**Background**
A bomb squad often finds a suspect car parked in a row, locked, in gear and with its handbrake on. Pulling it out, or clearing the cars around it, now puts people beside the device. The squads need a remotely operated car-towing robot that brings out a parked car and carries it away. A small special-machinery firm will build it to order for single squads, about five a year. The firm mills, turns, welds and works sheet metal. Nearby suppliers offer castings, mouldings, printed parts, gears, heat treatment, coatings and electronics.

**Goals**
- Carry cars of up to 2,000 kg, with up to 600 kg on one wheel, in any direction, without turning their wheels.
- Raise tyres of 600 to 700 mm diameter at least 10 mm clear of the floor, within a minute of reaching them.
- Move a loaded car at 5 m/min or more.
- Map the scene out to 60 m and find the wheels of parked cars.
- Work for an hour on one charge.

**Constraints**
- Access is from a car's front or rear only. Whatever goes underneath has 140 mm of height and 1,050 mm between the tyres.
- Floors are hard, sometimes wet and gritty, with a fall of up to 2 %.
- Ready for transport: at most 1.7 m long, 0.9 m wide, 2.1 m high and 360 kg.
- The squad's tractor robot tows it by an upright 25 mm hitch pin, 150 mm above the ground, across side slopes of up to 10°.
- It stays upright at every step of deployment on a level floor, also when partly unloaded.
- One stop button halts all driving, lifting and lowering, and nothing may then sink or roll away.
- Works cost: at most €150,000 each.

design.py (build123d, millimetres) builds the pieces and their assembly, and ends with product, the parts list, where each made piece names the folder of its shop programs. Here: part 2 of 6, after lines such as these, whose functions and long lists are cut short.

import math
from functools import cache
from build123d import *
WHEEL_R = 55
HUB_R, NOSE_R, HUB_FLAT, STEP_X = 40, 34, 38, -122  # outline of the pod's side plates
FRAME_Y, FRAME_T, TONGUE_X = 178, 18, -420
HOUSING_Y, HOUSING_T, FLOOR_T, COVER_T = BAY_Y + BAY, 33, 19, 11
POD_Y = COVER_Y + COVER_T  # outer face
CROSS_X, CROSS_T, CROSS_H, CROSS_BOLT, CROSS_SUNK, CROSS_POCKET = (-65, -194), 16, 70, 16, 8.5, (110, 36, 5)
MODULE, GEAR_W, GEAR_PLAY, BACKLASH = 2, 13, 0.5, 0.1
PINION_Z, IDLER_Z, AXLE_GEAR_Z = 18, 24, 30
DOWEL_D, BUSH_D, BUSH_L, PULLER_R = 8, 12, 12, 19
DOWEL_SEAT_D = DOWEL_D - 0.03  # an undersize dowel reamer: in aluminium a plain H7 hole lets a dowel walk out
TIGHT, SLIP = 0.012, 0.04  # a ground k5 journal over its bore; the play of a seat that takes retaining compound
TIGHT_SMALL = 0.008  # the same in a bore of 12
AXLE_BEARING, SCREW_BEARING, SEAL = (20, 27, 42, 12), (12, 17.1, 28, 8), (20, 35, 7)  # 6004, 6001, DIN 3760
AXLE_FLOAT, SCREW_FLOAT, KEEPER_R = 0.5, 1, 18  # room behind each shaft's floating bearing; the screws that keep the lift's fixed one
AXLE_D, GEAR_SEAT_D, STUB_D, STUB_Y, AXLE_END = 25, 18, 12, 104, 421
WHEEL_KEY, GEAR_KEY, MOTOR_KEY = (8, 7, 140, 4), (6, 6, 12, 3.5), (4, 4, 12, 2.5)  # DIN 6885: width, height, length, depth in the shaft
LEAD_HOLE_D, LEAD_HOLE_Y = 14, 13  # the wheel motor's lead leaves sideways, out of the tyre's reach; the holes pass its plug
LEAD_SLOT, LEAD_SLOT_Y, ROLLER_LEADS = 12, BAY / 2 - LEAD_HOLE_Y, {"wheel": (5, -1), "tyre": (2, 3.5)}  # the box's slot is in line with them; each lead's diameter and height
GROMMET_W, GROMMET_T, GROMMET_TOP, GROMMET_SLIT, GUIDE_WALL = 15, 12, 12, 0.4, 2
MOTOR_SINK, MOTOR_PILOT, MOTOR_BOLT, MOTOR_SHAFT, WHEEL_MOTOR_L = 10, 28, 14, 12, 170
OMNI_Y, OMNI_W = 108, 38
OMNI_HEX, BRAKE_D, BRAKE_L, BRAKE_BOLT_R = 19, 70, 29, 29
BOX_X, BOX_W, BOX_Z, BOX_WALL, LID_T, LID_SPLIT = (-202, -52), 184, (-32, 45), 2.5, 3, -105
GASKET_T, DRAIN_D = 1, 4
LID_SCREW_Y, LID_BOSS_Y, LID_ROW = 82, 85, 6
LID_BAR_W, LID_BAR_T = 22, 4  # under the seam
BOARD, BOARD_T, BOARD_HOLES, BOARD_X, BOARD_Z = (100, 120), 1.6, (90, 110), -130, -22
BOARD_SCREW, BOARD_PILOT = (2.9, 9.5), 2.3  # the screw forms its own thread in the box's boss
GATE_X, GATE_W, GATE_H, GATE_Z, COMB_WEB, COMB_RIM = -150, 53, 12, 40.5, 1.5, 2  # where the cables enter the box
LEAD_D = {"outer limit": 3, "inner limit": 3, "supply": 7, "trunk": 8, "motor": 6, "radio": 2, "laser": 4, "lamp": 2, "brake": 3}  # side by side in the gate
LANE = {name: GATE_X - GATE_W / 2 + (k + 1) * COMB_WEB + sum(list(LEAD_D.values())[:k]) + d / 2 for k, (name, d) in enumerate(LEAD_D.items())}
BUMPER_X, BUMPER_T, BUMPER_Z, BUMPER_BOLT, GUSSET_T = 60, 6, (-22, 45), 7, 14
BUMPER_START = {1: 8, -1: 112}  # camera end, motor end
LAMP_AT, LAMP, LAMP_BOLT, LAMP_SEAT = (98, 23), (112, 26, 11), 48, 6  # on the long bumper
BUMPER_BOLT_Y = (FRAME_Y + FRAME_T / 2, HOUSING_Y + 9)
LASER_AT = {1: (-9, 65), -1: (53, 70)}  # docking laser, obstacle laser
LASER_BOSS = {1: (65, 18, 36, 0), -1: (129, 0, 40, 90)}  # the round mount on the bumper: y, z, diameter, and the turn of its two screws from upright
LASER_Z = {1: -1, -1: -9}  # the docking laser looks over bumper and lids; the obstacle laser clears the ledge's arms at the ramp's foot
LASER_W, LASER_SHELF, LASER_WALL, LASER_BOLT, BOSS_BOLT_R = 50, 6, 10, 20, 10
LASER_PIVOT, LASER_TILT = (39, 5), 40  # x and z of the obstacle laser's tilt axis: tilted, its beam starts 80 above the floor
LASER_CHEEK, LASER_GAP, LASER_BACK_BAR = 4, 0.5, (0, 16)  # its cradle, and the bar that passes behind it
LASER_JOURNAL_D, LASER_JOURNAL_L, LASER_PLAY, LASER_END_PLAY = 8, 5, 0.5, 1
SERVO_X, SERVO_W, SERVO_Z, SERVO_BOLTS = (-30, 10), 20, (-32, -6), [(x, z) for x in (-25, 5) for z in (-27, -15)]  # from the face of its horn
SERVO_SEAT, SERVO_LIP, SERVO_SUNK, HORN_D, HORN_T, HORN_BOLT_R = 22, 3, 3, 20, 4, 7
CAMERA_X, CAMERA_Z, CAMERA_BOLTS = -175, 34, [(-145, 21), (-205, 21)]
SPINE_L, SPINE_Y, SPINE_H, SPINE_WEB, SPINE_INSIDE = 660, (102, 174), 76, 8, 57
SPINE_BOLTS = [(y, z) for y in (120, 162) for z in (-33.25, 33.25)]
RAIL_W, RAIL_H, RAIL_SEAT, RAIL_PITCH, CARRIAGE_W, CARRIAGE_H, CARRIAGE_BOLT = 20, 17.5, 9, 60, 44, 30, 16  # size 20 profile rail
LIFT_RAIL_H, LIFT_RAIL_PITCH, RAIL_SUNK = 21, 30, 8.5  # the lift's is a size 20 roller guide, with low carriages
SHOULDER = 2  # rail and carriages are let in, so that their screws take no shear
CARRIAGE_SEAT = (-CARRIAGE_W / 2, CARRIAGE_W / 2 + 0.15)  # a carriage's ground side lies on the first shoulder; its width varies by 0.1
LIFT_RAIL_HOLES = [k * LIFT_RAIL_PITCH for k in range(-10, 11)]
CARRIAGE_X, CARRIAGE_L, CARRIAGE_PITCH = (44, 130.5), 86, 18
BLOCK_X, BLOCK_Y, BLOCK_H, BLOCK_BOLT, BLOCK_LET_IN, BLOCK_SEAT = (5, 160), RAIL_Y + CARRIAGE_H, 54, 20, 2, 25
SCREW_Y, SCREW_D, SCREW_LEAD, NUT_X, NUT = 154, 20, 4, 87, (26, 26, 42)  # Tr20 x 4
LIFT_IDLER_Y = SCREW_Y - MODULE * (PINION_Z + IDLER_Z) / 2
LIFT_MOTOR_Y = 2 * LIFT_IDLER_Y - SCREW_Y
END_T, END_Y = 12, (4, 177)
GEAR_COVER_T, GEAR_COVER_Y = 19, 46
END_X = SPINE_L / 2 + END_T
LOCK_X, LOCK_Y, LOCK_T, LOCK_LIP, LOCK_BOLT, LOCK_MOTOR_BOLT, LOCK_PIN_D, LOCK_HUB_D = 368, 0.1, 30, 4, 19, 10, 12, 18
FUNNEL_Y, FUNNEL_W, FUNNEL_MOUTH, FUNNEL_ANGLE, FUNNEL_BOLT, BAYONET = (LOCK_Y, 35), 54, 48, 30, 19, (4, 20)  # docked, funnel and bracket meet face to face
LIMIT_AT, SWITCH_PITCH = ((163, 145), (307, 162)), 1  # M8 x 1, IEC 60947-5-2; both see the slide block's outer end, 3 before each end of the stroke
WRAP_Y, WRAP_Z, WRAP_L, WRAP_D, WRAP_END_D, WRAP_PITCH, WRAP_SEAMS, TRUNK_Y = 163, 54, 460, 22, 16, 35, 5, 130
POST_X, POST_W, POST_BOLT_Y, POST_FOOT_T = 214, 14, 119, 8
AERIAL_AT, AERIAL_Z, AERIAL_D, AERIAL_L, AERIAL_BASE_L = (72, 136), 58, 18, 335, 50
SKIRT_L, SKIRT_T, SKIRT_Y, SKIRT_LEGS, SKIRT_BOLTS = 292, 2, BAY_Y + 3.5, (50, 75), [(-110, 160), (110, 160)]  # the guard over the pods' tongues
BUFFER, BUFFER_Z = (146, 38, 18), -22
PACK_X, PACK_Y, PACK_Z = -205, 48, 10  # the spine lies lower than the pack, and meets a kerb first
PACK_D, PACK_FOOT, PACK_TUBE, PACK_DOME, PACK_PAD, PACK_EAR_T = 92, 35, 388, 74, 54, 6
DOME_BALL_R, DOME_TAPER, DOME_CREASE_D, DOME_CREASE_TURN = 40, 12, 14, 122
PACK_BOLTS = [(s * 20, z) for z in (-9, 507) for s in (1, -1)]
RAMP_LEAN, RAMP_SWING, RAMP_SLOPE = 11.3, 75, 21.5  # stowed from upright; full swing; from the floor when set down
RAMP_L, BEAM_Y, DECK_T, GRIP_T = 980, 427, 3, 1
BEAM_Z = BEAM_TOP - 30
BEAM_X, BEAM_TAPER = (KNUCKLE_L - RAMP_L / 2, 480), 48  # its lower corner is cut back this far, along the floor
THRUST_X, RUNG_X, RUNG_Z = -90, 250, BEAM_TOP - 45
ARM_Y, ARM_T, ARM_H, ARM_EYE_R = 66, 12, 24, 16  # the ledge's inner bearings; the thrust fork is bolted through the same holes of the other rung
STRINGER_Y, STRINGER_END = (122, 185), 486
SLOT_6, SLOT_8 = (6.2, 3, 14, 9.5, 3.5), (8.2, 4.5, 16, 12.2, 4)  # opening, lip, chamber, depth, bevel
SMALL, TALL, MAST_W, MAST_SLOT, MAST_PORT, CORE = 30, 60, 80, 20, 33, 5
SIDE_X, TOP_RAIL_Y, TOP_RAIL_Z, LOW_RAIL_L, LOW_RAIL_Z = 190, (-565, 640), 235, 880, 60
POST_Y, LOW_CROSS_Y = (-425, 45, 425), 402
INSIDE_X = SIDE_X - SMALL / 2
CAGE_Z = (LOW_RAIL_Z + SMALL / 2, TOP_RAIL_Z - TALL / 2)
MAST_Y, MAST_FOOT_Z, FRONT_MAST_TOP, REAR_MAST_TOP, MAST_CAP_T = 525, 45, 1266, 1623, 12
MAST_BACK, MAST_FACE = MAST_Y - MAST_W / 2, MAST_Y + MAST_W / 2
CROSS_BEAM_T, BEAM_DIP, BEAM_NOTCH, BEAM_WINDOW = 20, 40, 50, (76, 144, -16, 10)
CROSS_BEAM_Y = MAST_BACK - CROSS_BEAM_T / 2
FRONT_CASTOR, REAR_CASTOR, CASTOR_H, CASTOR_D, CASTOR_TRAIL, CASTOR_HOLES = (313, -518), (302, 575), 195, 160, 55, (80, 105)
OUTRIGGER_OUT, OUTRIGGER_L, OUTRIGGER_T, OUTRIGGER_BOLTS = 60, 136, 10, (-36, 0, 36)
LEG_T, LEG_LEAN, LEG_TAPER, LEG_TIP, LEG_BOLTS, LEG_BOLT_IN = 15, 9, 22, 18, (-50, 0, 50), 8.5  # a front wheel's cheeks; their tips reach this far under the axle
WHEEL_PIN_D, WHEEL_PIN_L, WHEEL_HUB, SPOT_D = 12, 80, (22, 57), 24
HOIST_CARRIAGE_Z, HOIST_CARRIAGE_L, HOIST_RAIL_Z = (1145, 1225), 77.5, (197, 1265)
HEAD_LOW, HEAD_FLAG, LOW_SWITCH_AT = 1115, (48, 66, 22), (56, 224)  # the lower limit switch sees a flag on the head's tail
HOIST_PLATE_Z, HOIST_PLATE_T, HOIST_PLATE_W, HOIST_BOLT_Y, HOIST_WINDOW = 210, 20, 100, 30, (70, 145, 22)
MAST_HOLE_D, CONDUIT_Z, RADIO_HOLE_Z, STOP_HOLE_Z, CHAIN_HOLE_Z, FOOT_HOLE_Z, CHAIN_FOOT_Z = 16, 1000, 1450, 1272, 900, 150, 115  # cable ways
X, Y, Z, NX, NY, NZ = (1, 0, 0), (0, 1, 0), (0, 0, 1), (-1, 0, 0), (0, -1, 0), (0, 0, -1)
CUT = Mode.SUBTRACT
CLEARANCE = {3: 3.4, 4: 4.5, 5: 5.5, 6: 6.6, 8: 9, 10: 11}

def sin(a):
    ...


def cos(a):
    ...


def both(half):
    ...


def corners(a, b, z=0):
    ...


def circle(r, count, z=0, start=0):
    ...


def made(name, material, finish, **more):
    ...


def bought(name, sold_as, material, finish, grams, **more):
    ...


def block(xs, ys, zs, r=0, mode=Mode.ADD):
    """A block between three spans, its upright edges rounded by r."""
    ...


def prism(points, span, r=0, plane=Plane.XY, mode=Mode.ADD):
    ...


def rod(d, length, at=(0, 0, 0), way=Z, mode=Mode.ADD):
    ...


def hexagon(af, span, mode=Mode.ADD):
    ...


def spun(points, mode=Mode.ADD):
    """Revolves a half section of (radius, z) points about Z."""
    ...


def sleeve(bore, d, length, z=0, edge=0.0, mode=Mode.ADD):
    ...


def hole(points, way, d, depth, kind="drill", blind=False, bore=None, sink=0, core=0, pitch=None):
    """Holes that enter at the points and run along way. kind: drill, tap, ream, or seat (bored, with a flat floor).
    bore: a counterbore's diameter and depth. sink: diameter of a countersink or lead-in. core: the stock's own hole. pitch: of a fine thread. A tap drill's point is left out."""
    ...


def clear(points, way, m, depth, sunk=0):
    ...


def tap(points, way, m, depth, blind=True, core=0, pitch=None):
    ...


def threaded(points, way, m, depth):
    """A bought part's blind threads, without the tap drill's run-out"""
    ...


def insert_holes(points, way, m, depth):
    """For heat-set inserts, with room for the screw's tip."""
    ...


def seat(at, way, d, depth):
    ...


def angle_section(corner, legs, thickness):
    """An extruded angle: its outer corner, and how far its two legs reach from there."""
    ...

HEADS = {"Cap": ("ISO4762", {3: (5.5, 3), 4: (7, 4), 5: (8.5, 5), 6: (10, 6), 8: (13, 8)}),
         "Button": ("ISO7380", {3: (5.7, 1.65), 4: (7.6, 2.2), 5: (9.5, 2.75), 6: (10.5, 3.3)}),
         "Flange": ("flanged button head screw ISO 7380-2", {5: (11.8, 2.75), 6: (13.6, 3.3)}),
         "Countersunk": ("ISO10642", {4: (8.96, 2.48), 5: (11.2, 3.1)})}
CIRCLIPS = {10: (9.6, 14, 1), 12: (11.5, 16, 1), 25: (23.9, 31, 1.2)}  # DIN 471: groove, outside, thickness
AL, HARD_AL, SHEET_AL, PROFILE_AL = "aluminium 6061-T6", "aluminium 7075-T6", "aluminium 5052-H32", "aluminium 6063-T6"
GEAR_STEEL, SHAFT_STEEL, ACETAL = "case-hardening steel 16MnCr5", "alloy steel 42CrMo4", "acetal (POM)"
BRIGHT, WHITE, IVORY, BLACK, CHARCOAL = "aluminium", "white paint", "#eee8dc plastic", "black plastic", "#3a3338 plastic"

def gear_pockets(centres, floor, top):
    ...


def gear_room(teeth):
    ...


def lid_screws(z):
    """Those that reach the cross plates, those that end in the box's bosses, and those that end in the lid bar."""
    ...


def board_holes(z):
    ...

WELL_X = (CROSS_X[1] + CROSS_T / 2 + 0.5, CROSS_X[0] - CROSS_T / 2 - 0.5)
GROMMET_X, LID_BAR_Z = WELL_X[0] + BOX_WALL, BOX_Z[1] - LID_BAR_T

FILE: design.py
@made("Electronics box", "PA12", CHARCOAL)
def make_electronics_box():
    well, half = WELL_X, BOX_W / 2
    floor, top = BOX_Z
    with BuildPart() as box:
        block(well, both(half), (floor, CROSS_H / 2), 4)
        block(BOX_X, both(half), (CROSS_H / 2, top), 4)
        block((well[0] + BOX_WALL, well[1] - BOX_WALL), both(half - BOX_WALL), (floor + BOX_WALL, top), 2, CUT)
        for s in (1, -1):
            block((LID_SPLIT - LID_BAR_W / 2, LID_SPLIT + LID_BAR_W / 2), (s * (LID_BOSS_Y - 4), s * (half - 1)), (LID_BAR_Z - 14, LID_BAR_Z))
            block((GATE_X - GATE_W / 2, GATE_X + GATE_W / 2), (s * (half - 4), s * half), (top - GATE_H, top), mode=CUT)
        bosses = [(BOARD_X + x, y, z) for x, y, z in board_holes(BOARD_Z)]
        for at in bosses:
            rod(9, BOARD_Z - floor, at, NZ)
        hole(bosses, NZ, BOARD_PILOT, BOARD_SCREW[1] - 1, "seat", True)
        clear(lid_screws(top)[0], NZ, 3, top - CROSS_H / 2)
        insert_holes(lid_screws(LID_BAR_Z)[1], NZ, 3, 9)
        # The slot is open below and its notch in the floor passes the motor's plug, so that the box goes down over the leads and lifts off them
        back, pocket = GROMMET_X + GROMMET_T, (GROMMET_W - GROMMET_SLIT) / 2
        for y in both(LEAD_SLOT_Y):
            block((GROMMET_X, back + GUIDE_WALL), (y - pocket - GUIDE_WALL, y + pocket + GUIDE_WALL), (floor, GROMMET_TOP))
            block((GROMMET_X, back), (y - pocket, y + pocket), (floor + BOX_WALL, GROMMET_TOP), mode=CUT)
            block((well[0], back - GUIDE_WALL), (y - LEAD_SLOT / 2, y + LEAD_SLOT / 2), (floor, LEAD_HOLE_D / 2), mode=CUT)
            block((back, back + GUIDE_WALL), (y - 4, y + 4), (-LEAD_HOLE_D / 2, GROMMET_TOP), mode=CUT)
        hole([(x, y, floor) for x in (back + 6, well[1] - 6) for y in both(half - 7)], Z, DRAIN_D, BOX_WALL)
    return box.part


@made("Lead grommet", "rubber EPDM", "black rubber")
def make_lead_grommet():  # pushed down over the leads, it shuts the box's slot and notch; its pocket squeezes the slit shut
    """y up from the axles."""
    low = BOX_Z[0] + BOX_WALL
    with BuildPart() as grommet:
        block(both(GROMMET_W / 2), (low, GROMMET_TOP), (0, GROMMET_T), 1)
        for d, z in ROLLER_LEADS.values():
            rod(d, GROMMET_T, (0, z, 0), mode=CUT)
        block(both(GROMMET_SLIT / 2), (low, ROLLER_LEADS["tyre"][1]), (0, GROMMET_T), mode=CUT)
    return grommet.part


@made("Lid bar", AL, BRIGHT)
def make_lid_bar():  # backs the gasket under the lids' seam, and takes their middle screws
    with BuildPart() as bar:
        block((LID_SPLIT - LID_BAR_W / 2, LID_SPLIT + LID_BAR_W / 2), both(BOX_W / 2 - BOX_WALL - 0.5), (0, LID_BAR_T), 1)
        _, ends, middle = lid_screws(LID_BAR_T)
        clear(ends, NZ, 3, LID_BAR_T)
        tap(middle, NZ, 3, LID_BAR_T, False)
    return bar.part


@made("Cable comb", "PA12", BLACK)
def make_cable_comb():  # slides down into a gate under the lid, and grips each cable
    """y out of the box's wall."""
    top, half, wall = BOX_Z[1], GATE_W / 2 - 0.1, BOX_WALL / 2 + 0.15
    with BuildPart() as comb:
        block((GATE_X - half, GATE_X + half), both(wall), (top - GATE_H, top))
        for s in (1, -1):
            block((GATE_X - half - COMB_RIM, GATE_X + half + COMB_RIM), (s * wall, s * (wall + 1.3)), (top - GATE_H - COMB_RIM, top))
        for name, d in LEAD_D.items():
            rod(d, 10, (LANE[name], -5, GATE_Z), Y, CUT)
            block((LANE[name] - 0.4 * d, LANE[name] + 0.4 * d), both(5), (GATE_Z, top), mode=CUT)
    return comb.part


def lid(span, thickness=LID_T):
    with BuildPart() as plate:
        block(span, both(BOX_W / 2), (0, thickness), 4)
        clear([p for p in sum(lid_screws(thickness), []) if span[0] < p[0] < span[1]], NZ, 3, thickness)
    return plate.part


@made("Small lid", "ABS", CHARCOAL)
def make_small_lid():
    return lid((LID_SPLIT + 0.5, BOX_X[1]))


@made("Large lid", "ABS", CHARCOAL)
def make_large_lid():
    return lid((BOX_X[0], LID_SPLIT - 0.5))


@made("Lid gasket", "rubber EPDM", "black rubber")
def make_lid_gasket():  # one sheet under both lids and the seam between them
    return lid(BOX_X, GASKET_T)


@bought("Stop receiver", "safety radio receiver 868 MHz, 10 to 48 V 1 W, two monitored relay contacts 2 A in series that open when the signal ends", "ABS", "#e8c01a plastic", 45)
def make_stop_receiver():
    with BuildPart() as receiver:
        block(both(32), both(11), (0, 30), 2)
    return receiver.part


@made("Node board", "FR4", "green")
def make_node_board():  # lacquered after its test
    with BuildPart() as board:
        block(both(BOARD[0] / 2), both(BOARD[1] / 2), (0, BOARD_T))
        hole(board_holes(BOARD_T), NZ, 3.2, BOARD_T)
    return board.part


def boss_bolts(end):
    """(y, z) of the screws in a laser's mount."""
    y, z, _, turn = LASER_BOSS[end]
    return [(y + r * sin(turn), z + r * cos(turn)) for r in both(BOSS_BOLT_R)]


def bumper(end):
    """x runs along the axle, y up, z outward."""
    with BuildPart() as plate:
        block((end * BUMPER_START[end], end * POD_Y), BUMPER_Z, (0, BUMPER_T), 4)
        hole([(end * y, z, BUMPER_T) for y in BUMPER_BOLT_Y for z in both(BUMPER_BOLT)], NZ, 4.5, BUMPER_T, sink=9)
        hole([(end * y, z, BUMPER_T * (end > 0)) for y, z in boss_bolts(end)], (0, 0, -end), 4.5, BUMPER_T, sink=9)
        if end > 0:
            tap([(LAMP_AT[0] + y, LAMP_AT[1], BUMPER_T) for y in both(LAMP_BOLT)], NZ, 4, BUMPER_T, False)
            hole([(*LAMP_AT, BUMPER_T)], NZ, 10, BUMPER_T)
    return plate.part


@made("Long bumper", AL, WHITE)
def make_long_bumper():
    return bumper(1)


@made("Short bumper", AL, WHITE)
def make_short_bumper():
    return bumper(-1)


@bought("Bumper lamp", "flat LED lamp 5 V 1.5 W, 112 x 26, opal lens", "PC", "white plastic", 30)
def make_bumper_lamp():
    length, high, deep = LAMP
    with BuildPart() as lamp:
        block(both(length / 2), both(high / 2), (0, deep), 4)
        chamfer(lamp.edges().group_by(Axis.Z)[-1], 3)
        clear([(x, 0, deep) for x in both(LAMP_BOLT)], NZ, 4, deep, deep - LAMP_SEAT)
    return lamp.part


@made("Bumper gusset", "PA12", IVORY)
def make_bumper_gusset():
    with BuildPart() as gusset:
        prism([(HUB_FLAT, -14), (BUMPER_X, -22), (BUMPER_X, BUMPER_Z[1]), (12, HUB_R + 2), (12, HUB_R), (29, 30), (HUB_FLAT, 16)], both(GUSSET_T / 2), plane=Plane.XZ)
        clear([(BUMPER_X, 0, z) for z in both(BUMPER_BOLT)], NX, 4, BUMPER_X - HUB_FLAT)
    return gusset.part


def laser_bolts(end, z):
    x, y = LASER_AT[end]
    return [(x + s * LASER_BOLT, end * y + s * LASER_BOLT, z) for s in (1, -1)]


def laser_shelf(end, front, side, r=0):
    """What a laser is screwed to: it reaches to front, and by side past the laser's sides."""
    (x, y), half, low = LASER_AT[end], LASER_W / 2, LASER_Z[end] - LASER_SHELF
    block((x - half, front), (end * (y - half - side), end * (y + half + side)), (low, LASER_Z[end]), r)
    clear(laser_bolts(end, low), Z, 3, LASER_SHELF)


def laser_boss(end, face, length, depth):
    """The round mount that lies on the bumper."""
    y, z, d, _ = LASER_BOSS[end]
    rod(d, length, (face, end * y, z), (-end, 0, 0))
    insert_holes([(face, end * y, z) for y, z in boss_bolts(end)], (-end, 0, 0), 4, depth)


@made("Docking laser bracket", "PA12", IVORY)
def make_docking_laser_bracket():
    """A round boss on the bumper, and a web from it down to the shelf that the laser stands on."""
    (y, z, d, _), web = LASER_BOSS[1], LASER_AT[1][0] + LASER_W / 2 + 1
    with BuildPart() as bracket:
        laser_shelf(1, web + LASER_WALL, 2, 5)
        block((web, web + LASER_WALL), (y - d / 2 + 2, y + d / 2 - 2), (LASER_Z[1] - LASER_SHELF, z))
        laser_boss(1, BUMPER_X, BUMPER_X - web, LASER_WALL + 1)
    return bracket.part


HORN_Y, LASER_POST_Y = (LASER_AT[-1][1] + side for side in both(LASER_W / 2 + LASER_GAP + LASER_CHEEK))  # the cradle's two outer faces


def servo_bolts():
    """Under the obstacle laser's bracket."""
    return [(LASER_PIVOT[0] + x, -HORN_Y - z, LASER_Z[-1] - LASER_SHELF) for x, z in SERVO_BOLTS]


@made("Obstacle laser bracket", "PA12", IVORY)
def make_obstacle_laser_bracket():
    """From the round boss on the bumper, a cheek runs back beside the laser, and a bar behind it to the servo's seat."""
    (x, z), face, low = LASER_PIVOT, BUMPER_X + BUMPER_T, LASER_Z[-1] - LASER_SHELF
    front, cheek, inner = face + LASER_WALL, LASER_POST_Y + LASER_END_PLAY, HORN_Y + SERVO_Z[0]
    floor, top, seat_y = z - SERVO_W / 2, z + SERVO_W / 2, (-inner, -inner - SERVO_SEAT)
    heel = sum(LASER_BACK_BAR) / 2  # the cheek keeps clear of the axle's end
    with BuildPart() as bracket:
        prism([(heel, low), (front, low), (front, top), (heel + SERVO_W, top), (heel, floor)], (cheek, cheek + LASER_SHELF), plane=Plane.XZ)
        block((face, front), (-cheek, -LASER_BOSS[-1][0]), (low, top))
        laser_boss(-1, face, LASER_WALL, LASER_WALL)
        block(LASER_BACK_BAR, (-inner, -cheek), (low, floor))
        block((LASER_BACK_BAR[0], x + SERVO_X[1] + SERVO_LIP), seat_y, (low, floor + SERVO_LIP))
        block((x + SERVO_X[0] - LASER_GAP, x + SERVO_X[1] + LASER_GAP), seat_y, (floor, top), mode=CUT)
        clear(servo_bolts(), Z, 3, floor - low, SERVO_SUNK)
        hole([(x, -cheek, z)], NY, LASER_JOURNAL_D, LASER_SHELF, sink=LASER_JOURNAL_D + 1)
    return bracket.part


SMALL_LASER = "laser range scanner 240 deg, 5 V 2.5 W, RS-232, 50 x 50 x 70"


@bought("Small laser", SMALL_LASER, "PC", BLACK, 145)
def make_small_laser():
    with BuildPart() as laser:
        block(both(LASER_W / 2), both(LASER_W / 2), (0, 32), 4)
        spun([(0, 32), (21.5, 32), (21.5, 40), (20, 41), (18.5, 63), (0, 63)])
        threaded([(s * LASER_BOLT, s * LASER_BOLT, 0) for s in (1, -1)], Z, 3, 6)
    return laser.part


@bought("Small laser cap", SMALL_LASER, "PC", "#f58a1f plastic", 15)
def make_small_laser_cap():
    with BuildPart() as cap:
        rod(40, 7, (0, 0, 63))
        chamfer(cap.edges().sort_by(Axis.Z)[-1], 1.5)
    return cap.part


@bought("Side camera", "USB camera with LED light 5 V 2 W, in a housing", "ABS", CHARCOAL, 70)
def make_side_camera():
    """z out of the cover, y down."""
    with BuildPart() as camera:
        with BuildSketch():
            with Locations((CAMERA_X, -CAMERA_Z)):
                SlotOverall(100, 36)
        extrude(amount=11)
        chamfer(camera.edges().group_by(Axis.Z)[-1], 1.2)
        block((CAMERA_X - 14, CAMERA_X + 14), (-50, -37), (HOUSING_Y - POD_Y, 0), 2)
        rod(12, 2, (CAMERA_X, -CAMERA_Z, 11), NZ, CUT)
        for dx in (-36, -26, -16, 16, 26, 36):
            for dy in (-8, 1):
                rod(5, 1, (CAMERA_X + dx, dy - CAMERA_Z, 11), NZ, CUT)
        clear([(x, -z, 11) for x, z in CAMERA_BOLTS], NZ, 3, 11, 4)
    return camera.part


@bought("Bogie radio", "WLAN computer module with patch aerial, 5 V 3 W", "ABS", "#c9b59c plastic", 45)
def make_bogie_radio():
    with BuildPart() as radio:
        block(both(42), both(24), (0, 3), 2)
    return radio.part


@bought("Strip aerial", "WLAN strip aerial 2.4 GHz, self-adhesive", "ABS", "white plastic", 8)
def make_strip_aerial():
    with BuildPart() as aerial:
        block(both(35), both(9), (0, 3), 2)
    return aerial.part


def gear_motor_case(d, length, pilot, bolt, m, shaft):
    """The flange at z = 0, the motor below it."""
    with BuildPart() as case:
        spun([(0, -length), (d / 2 - 3, -length), (d / 2 - 3, -0.5 * length), (d / 2, -0.5 * length), (d / 2, 0), (pilot / 2 - 0.02, 0), (pilot / 2 - 0.02, 2),
              (shaft / 2 + 0.1, 2), (shaft / 2 + 0.1, -12), (0, -12)])
        threaded(corners(bolt, bolt), NZ, m, 9)
    return case.part


def keyed_shaft(start, end):
    width, height, length, depth = MOTOR_KEY
    rod(MOTOR_SHAFT - SLIP, end - start, (0, 0, start))
    block((0, MOTOR_SHAFT / 2 - depth + height), both(width / 2 - 0.01), (end - 9, end))


WHEEL_MOTOR = "brushless planetary gear motor 52 mm, 36 V 80 W, 30 rpm, 15 N m, with brake, encoder and built-in CAN controller, plug 7 x 11"
LIFT_MOTOR = "brushless planetary gear motor 56 mm, 36 V 150 W, 60 rpm, 17 N m, with encoder and built-in CAN controller"
LOCK_MOTOR = "brushless planetary gear motor 36 mm, 36 V 10 W, 15 rpm, 3 N m, with encoder and built-in CAN controller"


@bought("Wheel motor", WHEEL_MOTOR, "steel", "black paint", 1400)
def make_wheel_motor():
    return gear_motor_case(52, WHEEL_MOTOR_L, MOTOR_PILOT, MOTOR_BOLT, 4, MOTOR_SHAFT)


@bought("Wheel motor shaft", WHEEL_MOTOR, "steel", "steel", 31)
def make_wheel_motor_shaft():
    with BuildPart() as shaft:
        keyed_shaft(-12, 22)
    return shaft.part


BRAKE = "spring-applied brake 2 N m, 36 V 8 W, 70 x 29"


@bought("Omni brake", BRAKE, "steel", "zinc steel", 420)
def make_omni_brake():
    with BuildPart() as brake:
        sleeve(26, BRAKE_D, BRAKE_L)
        rod(48, 6, (0, 0, 4), mode=CUT)
        sleeve(BRAKE_D - 2, BRAKE_D, 6, 4, mode=CUT)
        clear(circle(BRAKE_BOLT_R, 3, start=60), Z, 4, BRAKE_L, 6)
    return brake.part


@bought("Omni brake disc", BRAKE, "steel", "dark grey", 40)
def make_omni_brake_disc():
    with BuildPart() as disc:
        rod(47, 5.8, (0, 0, 4.1))
        hexagon(OMNI_HEX + 0.1, (0, 10), CUT)
    return disc.part


@bought("Omniwheel", "double omniwheel 110 x 38 with bearings, bore 12, hexagon hub, 60 kg", "PA6-GF30", "#44504a plastic", 330)
def make_omniwheel():  # its rollers are plain cylinders, in one piece with the body
    r = WHEEL_R - 9
    with BuildPart() as wheel:
        spun([(0, 0), (14, 0), (14, 3), (r - 10, 3), (r - 10, 15), (r + 3, 15), (r + 3, 23), (r - 10, 23), (r - 10, 35), (14, 35), (14, OMNI_W), (0, OMNI_W)])
        for z, start in ((9.5, 0), (OMNI_W - 9.5, 22.5)):
            for k in range(8):
                with Locations(Rot(0, 0, start + 45 * k) * Pos(r - 1.5, 0, z) * Rot(90, 0, 0)):
                    Cylinder(9, 24)
        hexagon(OMNI_HEX, (OMNI_W, FRAME_Y + 1.9 - OMNI_Y))
        rod(STUB_D, FRAME_Y + 2 - OMNI_Y, mode=CUT)
    return wheel.part


# ======================================================================== spine
@made("Spine", HARD_AL, BRIGHT)
def make_spine():
    """x along it, z from the web's back towards the open side, y down."""
    y0, depth = SPINE_Y[0], SPINE_Y[1] - SPINE_Y[0]
    flange = (SPINE_H - SPINE_INSIDE) / 2
    with BuildPart() as spine:
        block(both(SPINE_L / 2), both(SPINE_H / 2), (0, depth))
        block(both(SPINE_L / 2), both(SPINE_INSIDE / 2), (SPINE_WEB + SHOULDER, depth), mode=CUT)
        block(both(SPINE_L / 2), both(RAIL_W / 2 + 0.025), (SPINE_WEB, depth), mode=CUT)
        tap([(x, 0, 0) for x in LIFT_RAIL_HOLES], Z, 5, SPINE_WEB, False)
        tap([(PACK_X + x, y - PACK_Z, 0) for y, x in PACK_BOLTS if y > 0], Z, 6, SPINE_WEB + SHOULDER, False)
        tap([(PACK_X + x, y - PACK_Z, 0) for y, x in PACK_BOLTS if y < 0], Z, 6, SPINE_WEB)
        for s in (1, -1):
            tap([(s * SPINE_L / 2, z, y - y0) for y, z in SPINE_BOLTS], (-s, 0, 0), 5, 12)
        tap([(x, -SPINE_H / 2, y - y0) for x, y in LIMIT_AT], Y, 8, flange, False, pitch=SWITCH_PITCH)
        tap([(x, -SPINE_H / 2, y - y0) for x, y in [(x, POST_BOLT_Y) for x in both(POST_X)] + SKIRT_BOLTS], Y, 4, flange, False)
        tap([(AERIAL_AT[0], -SPINE_H / 2, AERIAL_AT[1] - y0)], Y, 6, flange, False)
    return spine.part


def profile_rail(span, holes, height=RAIL_H):
    waist = [(RAIL_W / 2, 0), (RAIL_W / 2, 6), (7.5, 8.5), (7.5, 11.5), (RAIL_W / 2, 14), (RAIL_W / 2, height)]
    with BuildPart() as rail:
        prism(waist + [(-y, z) for y, z in waist[::-1]], span, plane=Plane.YZ)
        hole([(x, 0, height) for x in holes], NZ, 6, height, bore=(9.5, RAIL_SUNK))
    return rail.part


def carriage(length, pitch, height=RAIL_H):
    groove = [(RAIL_W / 2 + 0.05, 0), (RAIL_W / 2 + 0.05, 6), (7.55, 8.55), (7.55, 11.45), (RAIL_W / 2 + 0.05, 13.95), (RAIL_W / 2 + 0.05, height + 0.3)]
    with BuildPart() as car:
        block(both(length / 2), both(CARRIAGE_W / 2), (4.6, CARRIAGE_H))
        prism(groove + [(-y, z) for y, z in groove[::-1]], both(length / 2), plane=Plane.YZ, mode=CUT)
        threaded(corners(pitch, CARRIAGE_BOLT, CARRIAGE_H), NZ, 5, 6.5)
    return car.part

LIFT_RAIL = "roller profile rail 20, 650 long, with four low carriages, 21.3 kN, 46.7 kN static"
LEAD_SCREW = "trapezoidal lead screw Tr20 x 4, right and left hand, ends machined, with two bronze block nuts"


@bought("Lift rail", LIFT_RAIL, "bearing steel", "ground steel", 1790)
def make_lift_rail():
    return profile_rail(both(SPINE_L / 2 - 5), LIFT_RAIL_HOLES, LIFT_RAIL_H)


@bought("Lift carriage", LIFT_RAIL, "bearing steel", "ground steel", 320)
def make_lift_carriage():  # a tyre with 600 kg on it asks 14 kN of each
    return carriage(CARRIAGE_L, CARRIAGE_PITCH, LIFT_RAIL_H)


@bought("Lead screw", LEAD_SCREW, "steel C45", "steel", 1400)
def make_lead_screw():
    end, journal = SPINE_L / 2, (SCREW_BEARING[0] + TIGHT_SMALL) / 2
    with BuildPart() as lead:
        spun([(0, -end - SCREW_BEARING[3]), (journal, -end - SCREW_BEARING[3]), (journal, -end), (8, -end), (8, 2 - end), (SCREW_D / 2, 2 - end),
              (SCREW_D / 2, end - 2), (8, end - 2), (8, end), (journal, end), (journal, end + SCREW_BEARING[3]), (0, end + SCREW_BEARING[3])])
        rod(MOTOR_SHAFT - SLIP, END_T + GEAR_PLAY + GEAR_W - SCREW_BEARING[3], (0, 0, end + SCREW_BEARING[3]))
        sleeve(CIRCLIPS[SCREW_BEARING[0]][0], SCREW_D, 1.1, end + SCREW_BEARING[3], mode=CUT)
        with BuildSketch(Plane.YZ.offset(MOTOR_SHAFT / 2 - MOTOR_KEY[3])):
            with Locations((0, END_X + GEAR_PLAY + GEAR_W / 2)):
                SlotOverall(MOTOR_KEY[2], MOTOR_KEY[0], rotation=90)
        extrude(amount=MOTOR_KEY[1], mode=CUT)
    return lead.part


@bought("Lead nut", LEAD_SCREW, "bronze", "bronze", 170)
def make_lead_nut():
    with BuildPart() as nut:
        block(both(NUT[0] / 2), both(NUT[2] / 2), both(NUT[1] / 2), 4.5)
        rod(SCREW_D + 0.1, NUT[0], (-NUT[0] / 2, 0, 0), X, CUT)
    return nut.part


def carriage_bolts(z):
    return [(x + dx, y, z) for x in CARRIAGE_X for dx, y, _ in corners(CARRIAGE_PITCH, CARRIAGE_BOLT)]


@made("Slide block", HARD_AL, BRIGHT)
def make_slide_block():
    top, axis = FRAME_Y + BLOCK_LET_IN - BLOCK_Y, SCREW_Y - BLOCK_Y
    with BuildPart() as slide:
        block(BLOCK_X, both(BLOCK_H / 2), (-SHOULDER, top))
        block(BLOCK_X, CARRIAGE_SEAT, (-SHOULDER, 0), mode=CUT)
        block(BLOCK_X, both(SCREW_D / 2 + 1), (axis - SCREW_D / 2 - 1, top), mode=CUT)
        block((NUT_X - NUT[0] / 2 - 0.1, NUT_X + NUT[0] / 2 + 0.1), both(NUT[2] / 2 + 0.1), (0, top), 4.2, CUT)
        for x in {x for x, _, _ in carriage_bolts(0)}:
            block((x - 5.5, x + 5.5), both(CARRIAGE_BOLT + 5.5), (BLOCK_SEAT, top), 4.2, CUT)
        clear(carriage_bolts(BLOCK_SEAT), NZ, 5, BLOCK_SEAT)
        tap([(x, y, top) for x in CARRIAGE_X for y in both(BLOCK_BOLT)], NZ, 6, 18)
    return slide.part


def end_plate(deep):
    """x out from the pair's middle, z out from the spine's end; deep: the bearing's seat."""
    block(END_Y, both(SPINE_H / 2), (0, END_T), 2)
    seat((SCREW_Y, 0, 0), Z, SCREW_BEARING[2] + SLIP, deep)
    hole([(SCREW_Y, 0, deep)], Z, 22, END_T - deep)
    clear([(y, z, 0) for y, z in SPINE_BOLTS], Z, 5, END_T)


KEEPERS = [(SCREW_Y, z, 0) for z in both(KEEPER_R)]


@made("Gear plate", HARD_AL, BRIGHT)
def make_gear_plate():  # the lift screw's fixed end: two screw heads keep the outer ring, a circlip the inner
    with BuildPart() as plate:
        end_plate(SCREW_BEARING[3])
        tap(KEEPERS, Z, 5, END_T, False)
        hole([(LIFT_IDLER_Y, 0, 0)], Z, DOWEL_SEAT_D, END_T, "ream")
        hole([(LIFT_MOTOR_Y, 0, 0)], Z, MOTOR_PILOT, END_T, "seat", sink=MOTOR_PILOT + 1)
        clear([(LIFT_MOTOR_Y + x, y, END_T) for x, y, _ in corners(MOTOR_BOLT, MOTOR_BOLT)], NZ, 4, END_T, 4.5)
        clear([(sum(FUNNEL_Y) / 2, z, 0) for z in both(FUNNEL_BOLT)], Z, 5, END_T)
    return plate.part


@made("Tail plate", HARD_AL, BRIGHT)
def make_tail_plate():  # the floating end: the outer ring slides in its seat
    with BuildPart() as plate:
        end_plate(SCREW_BEARING[3] + SCREW_FLOAT)
        clear([(LOCK_Y + LOCK_T / 2, z, 0) for z in both(LOCK_BOLT)], Z, 5, END_T)
    return plate.part


@made("Gear cover", AL, BRIGHT)
def make_gear_cover():
    """z from its rim."""
    with BuildPart() as cover:
        block((GEAR_COVER_Y, END_Y[1]), both(SPINE_H / 2), (0, GEAR_COVER_T), 6)
        gear_pockets([(LIFT_MOTOR_Y, 0, gear_room(PINION_Z)), (LIFT_IDLER_Y, 0, gear_room(IDLER_Z)), (SCREW_Y, 0, gear_room(PINION_Z))], 0, GEAR_W + 2 * GEAR_PLAY)
        clear([(y, z, 0) for y, z in SPINE_BOLTS], Z, 5, GEAR_COVER_T)
        hole([(LIFT_IDLER_Y, 0, GEAR_W + 2 * GEAR_PLAY)], Z, DOWEL_D + 0.05, GEAR_COVER_T - GEAR_W - 2 * GEAR_PLAY, "ream", sink=DOWEL_D + 1)  # holds the end of the idler's dowel
    return cover.part


@bought("Lift motor", LIFT_MOTOR, "steel", "aluminium", 1150)
def make_lift_motor():
    return gear_motor_case(56, 105, MOTOR_PILOT, MOTOR_BOLT, 4, MOTOR_SHAFT)


@bought("Lift motor shaft", LIFT_MOTOR, "steel", "steel", 34)
def make_lift_motor_shaft():
    with BuildPart() as shaft:
        keyed_shaft(-12, END_T + GEAR_W)
    return shaft.part


@bought("Lock motor", LOCK_MOTOR, "steel", "aluminium", 300)
def make_lock_motor():
    return gear_motor_case(36, 62, LOCK_HUB_D, LOCK_MOTOR_BOLT, 3, 8)


@bought("Lock motor shaft", LOCK_MOTOR, "steel", "steel", 15)
def make_lock_motor_shaft():
    with BuildPart() as shaft:
        rod(7.97, 30, (0, 0, -12))
        block((3, 4), both(4), (6, 18), mode=CUT)
    return shaft.part


LOCK_PIN_Z, SET_SCREW_AT = 2.5, 9.5  # where the pin starts, from the motor's flange; its set screw from there
LOCK_PIN_Y = LOCK_Y + LOCK_T - LOCK_PIN_Z


@made("Lock bracket", AL, BRIGHT)
def make_lock_bracket():
    """z toward the partner. The pin's hub runs in its bore and is caught behind its lip, which spares the motor's shaft."""
    half = FUNNEL_W / 2
    with BuildPart() as bracket:
        block((END_X - LOCK_X, half), both(half), (0, LOCK_T), 2)
        seat((0, 0, 0), Z, LOCK_HUB_D, LOCK_T - LOCK_LIP)
        hole([(0, 0, LOCK_T)], NZ, LOCK_PIN_D + 0.5, LOCK_LIP)
        hole([(half, 0, LOCK_PIN_Z + SET_SCREW_AT)], NX, 4.5, half - LOCK_HUB_D / 2 + 1)
        clear(corners(LOCK_MOTOR_BOLT, LOCK_MOTOR_BOLT), Z, 3, LOCK_T)
        tap([(END_X - LOCK_X, y, LOCK_T / 2) for y in both(LOCK_BOLT)], X, 5, 9.5)
    return bracket.part


BAYONET_AT = LOCK_PIN_Y + FUNNEL_Y[1] + BAYONET[0] / 2 + 0.2
BAYONET_PRESS = 0.02  # its hole is made with an undersize dowel reamer
LOCK_HUB_R, LOCK_HUB_L, LOCK_PIN_L, LOCK_TIP_D = LOCK_HUB_D / 2 - 0.04, LOCK_T - LOCK_LIP - LOCK_PIN_Z - 0.2, 76, 7  # the tip is too thick for the funnel's slot
LOCK_PIN = [(0, 0), (LOCK_HUB_R - 0.5, 0), (LOCK_HUB_R, 0.5), (LOCK_HUB_R, LOCK_HUB_L), (LOCK_PIN_D / 2, LOCK_HUB_L), (LOCK_PIN_D / 2, LOCK_PIN_L - 6), (LOCK_TIP_D / 2, LOCK_PIN_L), (0, LOCK_PIN_L)]


@made("Lock pin", SHAFT_STEEL, "steel")
def make_lock_pin():
    with BuildPart() as pin:
        spun(LOCK_PIN)
        hole([(0, 0, 0)], Z, 8, 17, blind=True)
        tap([(LOCK_HUB_D / 2, 0, SET_SCREW_AT)], NX, 4, 7, False)
        hole([(LOCK_PIN_D / 2, 0, BAYONET_AT)], NX, BAYONET[0] - BAYONET_PRESS, LOCK_PIN_D, "ream")
    return pin.part


@made("Lock funnel", "PA12", IVORY)
def make_lock_funnel():
    """z from its mouth, x outward along the spine. Its slot stands upright, across the way that the bogies miss each other."""
    depth, bore = FUNNEL_Y[1] - FUNNEL_Y[0], LOCK_PIN_D / 2 + 0.3
    with BuildPart() as funnel:
        block((END_X - LOCK_X, FUNNEL_W / 2), both(FUNNEL_W / 2), (0, depth))
        spun([(0, 0), (FUNNEL_MOUTH / 2, 0), (bore, (FUNNEL_MOUTH / 2 - bore) * cos(FUNNEL_ANGLE) / sin(FUNNEL_ANGLE)), (bore, depth), (0, depth)], CUT)
        block(both(BAYONET[0] / 2 + 0.8), both(BAYONET[1] / 2 + 0.8), (0, depth), mode=CUT)
        insert_holes([(END_X - LOCK_X, y, depth / 2) for y in both(FUNNEL_BOLT)], X, 5, 10.5)
    return funnel.part


def inductive_switch(reach):
    """Its lock nut stands on z = 0, and it looks toward -z."""
    with BuildPart() as switch:
        rod(8, reach + 11.5, (0, 0, -reach))
        hexagon(13, (0, 4))
    return switch.part


def switch_thread(length):
    return [{"male": True, "d": 8, "pitch": SWITCH_PITCH, "from": [0, 0, 0], "to": [0, 0, -length]}]


@bought("Limit switch", "inductive limit switch M8 x 1, NPN, 10 to 55 V, 2 mm on any metal", "brass", "nickel", 14, threads=switch_thread(9.5))
def make_limit_switch():
    return inductive_switch(10)


@bought("Spiral wrap", "spiral cable wrap 22, bore 12, 460 long", "HDPE", "#55565a plastic", 60)
def make_spiral_wrap():  # its turns are rings
    end, shoulder, r, thin = WRAP_L / 2, POST_X - POST_W / 2, WRAP_D / 2, WRAP_END_D / 2
    seams = [p for k in range(-WRAP_SEAMS, WRAP_SEAMS + 1) for z in [k * WRAP_PITCH] for p in ((r, z - 1.5), (thin, z - 1.5), (thin, z + 1.5), (r, z + 1.5))]
    with BuildPart() as wrap:
        spun([(6, -end), (thin, -end), (thin, -shoulder), (r, -shoulder), *seams, (r, shoulder), (thin, shoulder), (thin, end), (6, end)])
    return wrap.part


@made("Cable post", "PA12", IVORY)
def make_cable_post():  # an eye for the wrap, and a saddle for the aerial
    """From the spine's flange, under the wrap."""
    high, r, toe, saddle = WRAP_Z - SPINE_H / 2, WRAP_D / 2, POST_BOLT_Y - WRAP_Y - 6, AERIAL_Z - SPINE_H / 2 - 5
    with BuildPart() as post:
        prism([(r, 0), (toe, 0), (toe, POST_FOOT_T), (toe + 11, POST_FOOT_T), (toe + 11, saddle), (-r, saddle), (-r, high + r), (r, high + r)], both(POST_W / 2), 1, Plane.YZ)
        rod(WRAP_END_D + 0.3, POST_W, (-POST_W / 2, 0, high), X, CUT)
        rod(AERIAL_D + 0.3, POST_W, (-POST_W / 2, AERIAL_AT[1] - WRAP_Y, AERIAL_Z - SPINE_H / 2), X, CUT)
        clear([(0, POST_BOLT_Y - WRAP_Y, POST_FOOT_T)], NZ, 4, POST_FOOT_T)
    return post.part


WHIP = "glass-fibre whip aerial 2.4 GHz, 18 x 335, with folding elbow and M6 stud"


@bought("Whip aerial", WHIP, "PC", "#d9d9dc paint", 60)
def make_whip_aerial():
    """Folded down: z along it, from its stud."""
    r = AERIAL_D / 2
    with BuildPart() as aerial:
        spun([(0, AERIAL_BASE_L), (r, AERIAL_BASE_L), (r, AERIAL_L - 3), (r - 3, AERIAL_L), (0, AERIAL_L)])
    return aerial.part


@bought("Whip aerial elbow", WHIP, "ABS", BLACK, 25, threads=[{"male": True, "d": 6, "pitch": 1, "from": [0, 0, 0], "to": [0, 0, -8]}])
def make_whip_aerial_elbow():
    high, r = AERIAL_Z - SPINE_H / 2, AERIAL_D / 2 + 2
    with BuildPart() as elbow:
        rod(6, 8, way=NZ)
        rod(AERIAL_D - 2, high)
        rod(2 * r, AERIAL_D + 2, (0, 1 - r, high), Y)
        rod(AERIAL_D + 1, AERIAL_BASE_L, (0, 0, high), NX)
    return elbow.part


SKIRT_SECTION = angle_section((SKIRT_Y, SPINE_H / 2 + SKIRT_T), [-leg for leg in SKIRT_LEGS], SKIRT_T)


def skirt_bolts():
    return [(x, y, SPINE_H / 2 + SKIRT_T) for x, y in SKIRT_BOLTS]


@made("Spine guard", PROFILE_AL, BRIGHT)
def make_spine_guard():  # the pods' tongues slide out from under it, and it keeps tyre and grit off the lift's screw
    with BuildPart() as guard:
        prism(SKIRT_SECTION, both(SKIRT_L / 2), plane=Plane.YZ)
        clear(skirt_bolts(), NZ, 4, SKIRT_T)
    return guard.part


@bought("Tyre buffer", "oval rubber buffer 146 x 38 x 18, self-adhesive", "rubber EPDM", "black rubber", 70)
def make_tyre_buffer():  # the tyre's wall stops against it, in line with the start of the lift rollers
    length, wide, high = BUFFER
    with BuildPart() as buffer:
        with BuildSketch():
            Ellipse(length / 2, wide / 2)
        extrude(amount=high)
    return buffer.part


PACK = "bottle battery 36 V 14 Ah lithium-ion, with protection, thermistor, switch and 20 A fuse"
PACK_TOP = PACK_FOOT + PACK_TUBE


def pack_pad(ear, saddle):
    block((PACK_PAD - PACK_EAR_T, PACK_PAD), both(27), ear)
    block((30, PACK_PAD), both(16), saddle)
    rod(PACK_D, PACK_TUBE, (0, 0, PACK_FOOT), mode=CUT)
    clear([(PACK_PAD, y, z) for y, z in PACK_BOLTS if ear[0] < z < ear[1]], NX, 6, PACK_EAR_T)


@bought("Battery tube", PACK, "aluminium", "#e6e6ea paint", 3100)
def make_battery_tube():
    with BuildPart() as tube:
        rod(PACK_D, PACK_TUBE, (0, 0, PACK_FOOT))
    return tube.part


@bought("Battery foot", PACK, "ABS", BLACK, 180)
def make_battery_foot():
    r = PACK_D / 2 + 1
    with BuildPart() as foot:
        spun([(0, 0), (r - 6, 0), (r - 1, 5), (r - 1, 18), (r, 19), (r, PACK_FOOT), (0, PACK_FOOT)])
        pack_pad((-17, 4), (0, 100))
        rod(16, 6, (0, r, 24), NY, CUT)
    return foot.part


@bought("Battery button", PACK, "ABS", "#d02a22 plastic", 4)
def make_battery_button():
    with BuildPart() as button:
        rod(16, 7, (0, PACK_D / 2 + 2, 24), NY)
    return button.part


@bought("Battery dome", PACK, "ABS", BLACK, 220)
def make_battery_dome():
    """A slender cone that ends in a ball."""
    r, top, ball = PACK_D / 2 + 0.5, PACK_TOP + PACK_DOME, DOME_BALL_R
    shoulder = (ball * cos(DOME_TAPER), top - math.sqrt(ball ** 2 - 20 ** 2) + ball * sin(DOME_TAPER))
    with BuildPart() as dome:
        with BuildSketch(Plane.XZ):
            with BuildLine():
                Polyline((20, top), (0, top), (0, PACK_TOP), (r, PACK_TOP), (r, PACK_TOP + 12), shoulder)
                RadiusArc(shoulder, (20, top), -ball)
            make_face()
        revolve(axis=Axis.Z)
        chord = Vector(20 - r, 0, top - PACK_TOP - 12)
        for turn in both(DOME_CREASE_TURN):  # a finger's crease on each side
            lie = Rot(0, 0, turn) * Plane((r + DOME_CREASE_D / 2 + 2, 0, PACK_TOP + 16), z_dir=chord).location
            rod(DOME_CREASE_D, chord.length, lie.position, Plane(lie).z_dir, CUT)
        pack_pad((top - 12, top + 19), (PACK_TOP - 45, top - 6))
        lock = (0, r - 12, PACK_TOP + 38)
        rod(22, 12, lock, Y, CUT)
        rod(14, 4, lock, Y)  # key lock
        block(both(0.6), (lock[1] + 1, r), (lock[2] - 4, lock[2] + 4), mode=CUT)
    return dome.part


# ======================================================================== slotted profiles
def profile_outline(w, h, slot, across, along):
    """Corners of a slotted section, anticlockwise."""
    opening, lip, chamber, depth, bevel = slot
    half = [(opening / 2, 0), (opening / 2, lip), (chamber / 2, lip), (chamber / 2, depth - bevel), (chamber / 2 - bevel, depth)]
    notch = [(-u, v) for u, v in half] + half[::-1]
    points = []
    for turn, (length, reach, slots) in enumerate([(w, h, across), (h, w, along)] * 2):
        side = [(-length / 2 + 1.5, 0)] + [(s + u, v) for s in slots for u, v in notch] + [(length / 2 - 1.5, 0)]
        c, s = round(cos(90 * turn)), round(sin(90 * turn))
        points += [(u * c - (v - reach / 2) * s, u * s + (v - reach / 2) * c) for u, v in side]
    return points


MAST_HOLLOW = [(x * c - y * s, x * s + y * c) for c, s in ((1, 0), (0, 1), (-1, 0), (0, -1)) for x, y in ((24.5, -9), (36.5, -9), (36.5, 9), (24.5, 9), (24.5, 24.5))]


def corner_hollows(w, h):
    return [[(x + dx, y + dy) for dx, dy in ((-2.4, -2.4), (2.4, -2.4), (2.4, 2.4), (-2.4, 2.4))] for x, y, _ in corners(w / 2 - 4.2, h / 2 - 4.2)]


SECTIONS = {  # outline, hollows, screw ports
    "30x30": (profile_outline(SMALL, SMALL, SLOT_6, [0], [0]), corner_hollows(SMALL, SMALL), [(0, 0)]),
    "30x60": (profile_outline(SMALL, TALL, SLOT_6, [0], both(15)), [[(-13, -6), (13, -6), (13, 6), (-13, 6)], *corner_hollows(SMALL, TALL)], [(0, y) for y in both(15)]),
    "80x80": (profile_outline(MAST_W, MAST_W, SLOT_8, both(MAST_SLOT), both(MAST_SLOT)), [MAST_HOLLOW], [p[:2] for p in corners(MAST_PORT, MAST_PORT)])}


def profile(section, span, tapped=(), across=(), along=(), cable_ways=(), groove=None, taper=None):
    """A length of profile along z. tapped: the ends whose ports take M6. across: (y, z) of holes along x. along: z of holes along y.
    cable_ways: the face and z of holes into the hollow. groove: the corners (x, z) of a rail's seat in the +y face. taper: those (y, z) of a corner that is cut off."""
    outline, hollows, ports = SECTIONS[section]
    w, h = (2 * max(p[k] for p in outline) for k in (0, 1))
    with BuildPart() as bar:
        with BuildSketch(Plane.XY.offset(span[0])):
            Polygon(*outline, align=None)
            for hollow in hollows:
                Polygon(*hollow, align=None, mode=CUT)
            with Locations(*ports):
                Circle(CORE / 2, mode=CUT)
        extrude(amount=span[1] - span[0])
        for end in tapped:
            tap([(x, y, span[end]) for x, y in ports], (0, 0, 1 - 2 * end), 6, 18, core=CORE)
        for y, z in across:
            hole([(w / 2, y, z)], NX, 6.1, w)
        for z in along:
            hole([(0, h / 2, z)], NY, 6.1, h)
        for (x, y, _), z in cable_ways:
            hole([(x * w / 2, y * h / 2, z - MAST_FOOT_Z)], (-x, -y, 0), MAST_HOLE_D, 4)
        if groove:
            prism(groove, (-h / 2, SHOULDER - h / 2), GROOVE_R, Plane.XZ, CUT)
        if taper:
            prism(taper, both(w / 2), plane=Plane.YZ, mode=CUT)
    return bar.part


@made("Top rail", PROFILE_AL, BRIGHT)
def make_top_rail():
    return profile("30x60", TOP_RAIL_Y, across=[(y, z) for y in both(15) for z in both(CROSS_BEAM_Y)] + [(-15, z) for z in both(HOIST_BOLT_Y)], along=POST_Y)


@made("Bottom rail", PROFILE_AL, BRIGHT)
def make_bottom_rail():
    return profile("30x30", both(LOW_RAIL_L / 2), across=[(0, z) for z in both(LOW_CROSS_Y)], along=POST_Y)


@made("Post", PROFILE_AL, BRIGHT)
def make_post():
    return profile("30x30", (0, CAGE_Z[1] - CAGE_Z[0]), (0, 1))


@made("Bottom cross bar", PROFILE_AL, BRIGHT)
def make_bottom_cross_bar():
    return profile("30x30", both(INSIDE_X), (0, 1), [(0, z) for z in both(MAST_SLOT)])


MAST_WAYS = {"Front mast": [(X, CONDUIT_Z), (Y, FOOT_HOLE_Z)], "Rear mast": [(Y, RADIO_HOLE_Z), (NY, STOP_HOLE_Z), (NX, CHAIN_HOLE_Z), (Y, FOOT_HOLE_Z), (Y, CHAIN_FOOT_Z)]}


GROOVE_R = 5.2
RAIL_GROOVE = [(MAST_SLOT + s * (RAIL_W / 2 + 0.025), HOIST_RAIL_Z[k] + (2 * k - 1) * GROOVE_R - MAST_FOOT_Z) for s, k in ((-1, 0), (1, 0), (1, 1), (-1, 1))]


@made("Front mast", PROFILE_AL, BRIGHT)
def make_front_mast():
    return profile("80x80", (0, FRONT_MAST_TOP - MAST_FOOT_Z), (0, 1), cable_ways=MAST_WAYS["Front mast"], groove=RAIL_GROOVE)


@made("Rear mast", PROFILE_AL, BRIGHT)
def make_rear_mast():
    return profile("80x80", (0, REAR_MAST_TOP - MAST_FOOT_Z), (1,), cable_ways=MAST_WAYS["Rear mast"], groove=RAIL_GROOVE)


RUNG_BOLTS = [x + dx for x in (THRUST_X, RUNG_X) for dx in both(15)]
BEAM_INSIDE = BEAM_Y - SMALL / 2


def heel(x):
    """Z of the line that beam and wedge end on: set down, it lies level, 3 above the floor."""
    return BEAM_Z - TALL / 2 + (x - BEAM_X[1] + BEAM_TAPER) * sin(RAMP_SLOPE) / cos(RAMP_SLOPE)


BEAM_CORNER = [(z - BEAM_Z, x) for x, z in [(x, heel(x)) for x in (BEAM_X[1] - BEAM_TAPER - 5, BEAM_X[1] + 2)] + [(BEAM_X[1] + 2, heel(BEAM_X[1] - BEAM_TAPER - 5))]]


@made("Ramp beam", PROFILE_AL, BRIGHT)
def make_ramp_beam():
    return profile("30x60", BEAM_X, (0,), [(-15, x) for x in RUNG_BOLTS], taper=BEAM_CORNER)


@made("Ramp rung", PROFILE_AL, BRIGHT)
def make_ramp_rung():
    return profile("30x60", both(BEAM_INSIDE), (0, 1), [(15, s * y) for y in STRINGER_Y for s in (1, -1)] + [p[:2] for p in corners(15, ARM_Y)])


@made("Ramp stringer", PROFILE_AL, BRIGHT)
def make_ramp_stringer():
    return profile("30x30", (-RAMP_L / 2, STRINGER_END))


@bought("Rail cap", "end cap for profile 30 x 60, slot 6, with barbed pegs", "PA6-GF30", BLACK, 6)
def make_rail_cap():  # the pegs are drawn without their barbs
    with BuildPart() as cap:
        block(both(SMALL / 2), both(TALL / 2), (0, 3), 2)
        for (x, y), d in zip(SECTIONS["30x60"][2], (CORE, CORE - 0.8)):  # the thinner peg takes up the bores' distance
            rod(d, 8, (x, y, 0), NZ)
    return cap.part


# ======================================================================== base
MAST_FOOT_L = MAST_BACK - LOW_CROSS_Y - SMALL / 2


def beam_bolts(z):
    """Into the mast."""
    low = -15 - BEAM_DIP
    return [(-MAST_SLOT, y, z) for y in (15, -15, low)] + [(MAST_SLOT, low, z)]


@made("Cross beam", AL, BRIGHT)
def make_cross_beam():  # it dips under a notch, into which the hoist's rail and lower carriage reach
    """y up from the top rails' middle, z toward the mast."""
    top, low, wide = TALL / 2, -TALL / 2 - BEAM_DIP, MAST_W / 2 + MAST_SLOT
    with BuildPart() as beam:
        prism([(-INSIDE_X, top), (-INSIDE_X, -top), (-wide - BEAM_DIP, -top), (-wide, low), (wide, low), (wide + BEAM_DIP, -top), (INSIDE_X, -top), (INSIDE_X, top)], (0, CROSS_BEAM_T))
        block((MAST_SLOT - BEAM_NOTCH / 2, MAST_SLOT + BEAM_NOTCH / 2), (HOIST_RAIL_Z[0] - 2 - TOP_RAIL_Z, TALL), (0, CROSS_BEAM_T), 4, CUT)
        for s in (1, -1):
            block((s * BEAM_WINDOW[0], s * BEAM_WINDOW[1]), BEAM_WINDOW[2:], (0, CROSS_BEAM_T), 8, CUT)
        clear(beam_bolts(0), Z, 6, CROSS_BEAM_T)
        for s in (1, -1):
            tap([(s * INSIDE_X, y, CROSS_BEAM_T / 2) for y in both(15)], (-s, 0, 0), 6, 18)
        tap([(BLUE_BOX_X + x, top, CROSS_BEAM_T / 2) for x in both(BLUE_BOX_BOLT)], NY, 6, 11)
        tap([(LOW_SWITCH_AT[0], LOW_SWITCH_AT[1] - TOP_RAIL_Z, CROSS_BEAM_T)], NZ, 8, CROSS_BEAM_T, False, pitch=SWITCH_PITCH)
    return beam.part


@made("Mast foot", AL, BRIGHT)
def make_mast_foot():
    with BuildPart() as foot:
        block(both(TALL / 2), both(SMALL / 2), (0, MAST_FOOT_L))
        clear([(x, 0, 0) for x in both(MAST_SLOT)], Z, 6, MAST_FOOT_L)
    return foot.part


def castor_bolts(z):
    return corners(CASTOR_HOLES[0] / 2, CASTOR_HOLES[1] / 2, z)


def outrigger(castor_x):
    """From the wheel's or castor's middle, x outward."""
    block((INSIDE_X - castor_x, OUTRIGGER_OUT), both(OUTRIGGER_L / 2), (0, OUTRIGGER_T), 3)
    clear([(SIDE_X - castor_x, y, 0) for y in OUTRIGGER_BOLTS], Z, 6, OUTRIGGER_T)


def leg_bolts(z):
    return [(x, y, z) for x in both(OUTRIGGER_OUT - LEG_BOLT_IN) for y in LEG_BOLTS]


@made("Front outrigger", AL, BRIGHT)
def make_front_outrigger():
    with BuildPart() as plate:
        outrigger(FRONT_CASTOR[0])
        hole(leg_bolts(OUTRIGGER_T), NZ, CLEARANCE[5], OUTRIGGER_T, sink=HEADS["Countersunk"][1][5][0])
    return plate.part


@made("Rear outrigger", AL, BRIGHT)
def make_rear_outrigger():
    with BuildPart() as plate:
        outrigger(REAR_CASTOR[0])
        tap(castor_bolts(0) + [(0, 0, 0)], Z, 8, OUTRIGGER_T, False)
    return plate.part


SWIVEL = "swivel castor with wheel and swivel brake, rubber 160 x 40, plate 136 x 110, 135 kg"
CASTOR_AXLE = CASTOR_D / 2 - CASTOR_H


def castor_plate():
    block(both(55), both(OUTRIGGER_L / 2), (-4, 0), 8)
    clear(castor_bolts(0), NZ, 8, 4)


def castor_legs(outline, y):
    for s in (1, -1):
        prism(outline, sorted((s * 29, s * 33)), 1.5, Plane.YZ)
        with Locations(Plane((s * 33, y, CASTOR_AXLE), z_dir=(s, 0, 0))):
            Cylinder(10.5, 8, align=(Align.CENTER, Align.CENTER, Align.MIN))
    rod(11.9, 60, (-30, y, CASTOR_AXLE), X)


def castor_wheel(bore):
    r, hub, end = CASTOR_D / 2, WHEEL_HUB[0] / 2, WHEEL_HUB[1] / 2
    with BuildPart() as wheel:
        with BuildSketch(Plane.XZ):
            half = [(bore / 2, end), (hub, end), (hub, 22), (18, 22), (18, 7), (56, 7), (56, 20), (r - 7, 20)]
            with BuildLine():
                Polyline(*half[::-1], *[(x, -z) for x, z in half])
                ThreePointArc((r - 7, -20), (r, 0), half[-1])
            make_face()
        revolve(axis=Axis.Z)
        for at in circle(37, 6, -7):
            rod(20, 14, at, mode=CUT)
    return wheel.part


LEG_H = LEG_TIP - CASTOR_AXLE


def leg_section():
    """(y, z): y up from the outrigger's underside, z out from the wheel's middle."""
    run, thick = LEG_H * sin(LEG_LEAN) / cos(LEG_LEAN), LEG_T / cos(LEG_LEAN)
    return [(0, OUTRIGGER_OUT), (-LEG_H, OUTRIGGER_OUT - run), (-LEG_H, OUTRIGGER_OUT - run - thick), (0, OUTRIGGER_OUT - thick)]


@made("Wheel cheek", AL, BRIGHT)
def make_wheel_cheek():  # flush with the outrigger's edge, it leans in to the hub, and is spot-faced there on both sides
    top, proud = OUTRIGGER_L / 2, 4
    tip, inner, outer = top - LEG_H * sin(LEG_TAPER) / cos(LEG_TAPER), WHEEL_HUB[1] / 2 + 0.2, WHEEL_PIN_L / 2
    with BuildPart() as cheek:
        prism(leg_section(), both(top), plane=Plane.YZ)
        prism([(-top, 0), (-tip, -LEG_H), (tip, -LEG_H), (top, 0)], (0, OUTRIGGER_OUT), mode=Mode.INTERSECT)
        hole([(0, CASTOR_AXLE, outer + proud)], NZ, SPOT_D - 2, proud, "seat", True)
        hole([(0, CASTOR_AXLE, inner - proud)], Z, SPOT_D, proud, "seat", True)
        hole([(0, CASTOR_AXLE, outer)], NZ, WHEEL_PIN_D, outer - inner, "ream")
        tap([(x, 0, OUTRIGGER_OUT - LEG_BOLT_IN) for x in LEG_BOLTS], NY, 5, 12)
    return cheek.part


@bought("Front wheel", "rubber wheel 160 x 40, plain bore 12, hub 57 long, 135 kg", "rubber", "black rubber", 820)
def make_front_wheel():
    return castor_wheel(WHEEL_PIN_D + 0.1)


@bought("Swivel castor", SWIVEL, "steel", "zinc steel", 720)
def make_swivel_castor():
    with BuildPart() as castor:
        castor_plate()
        rod(86, 12, (0, 0, -4), NZ)
        rod(20, 6.2, (0, 0, -16), NZ)
        rod(30, 3, (0, 0, -22.2), NZ)
    return castor.part
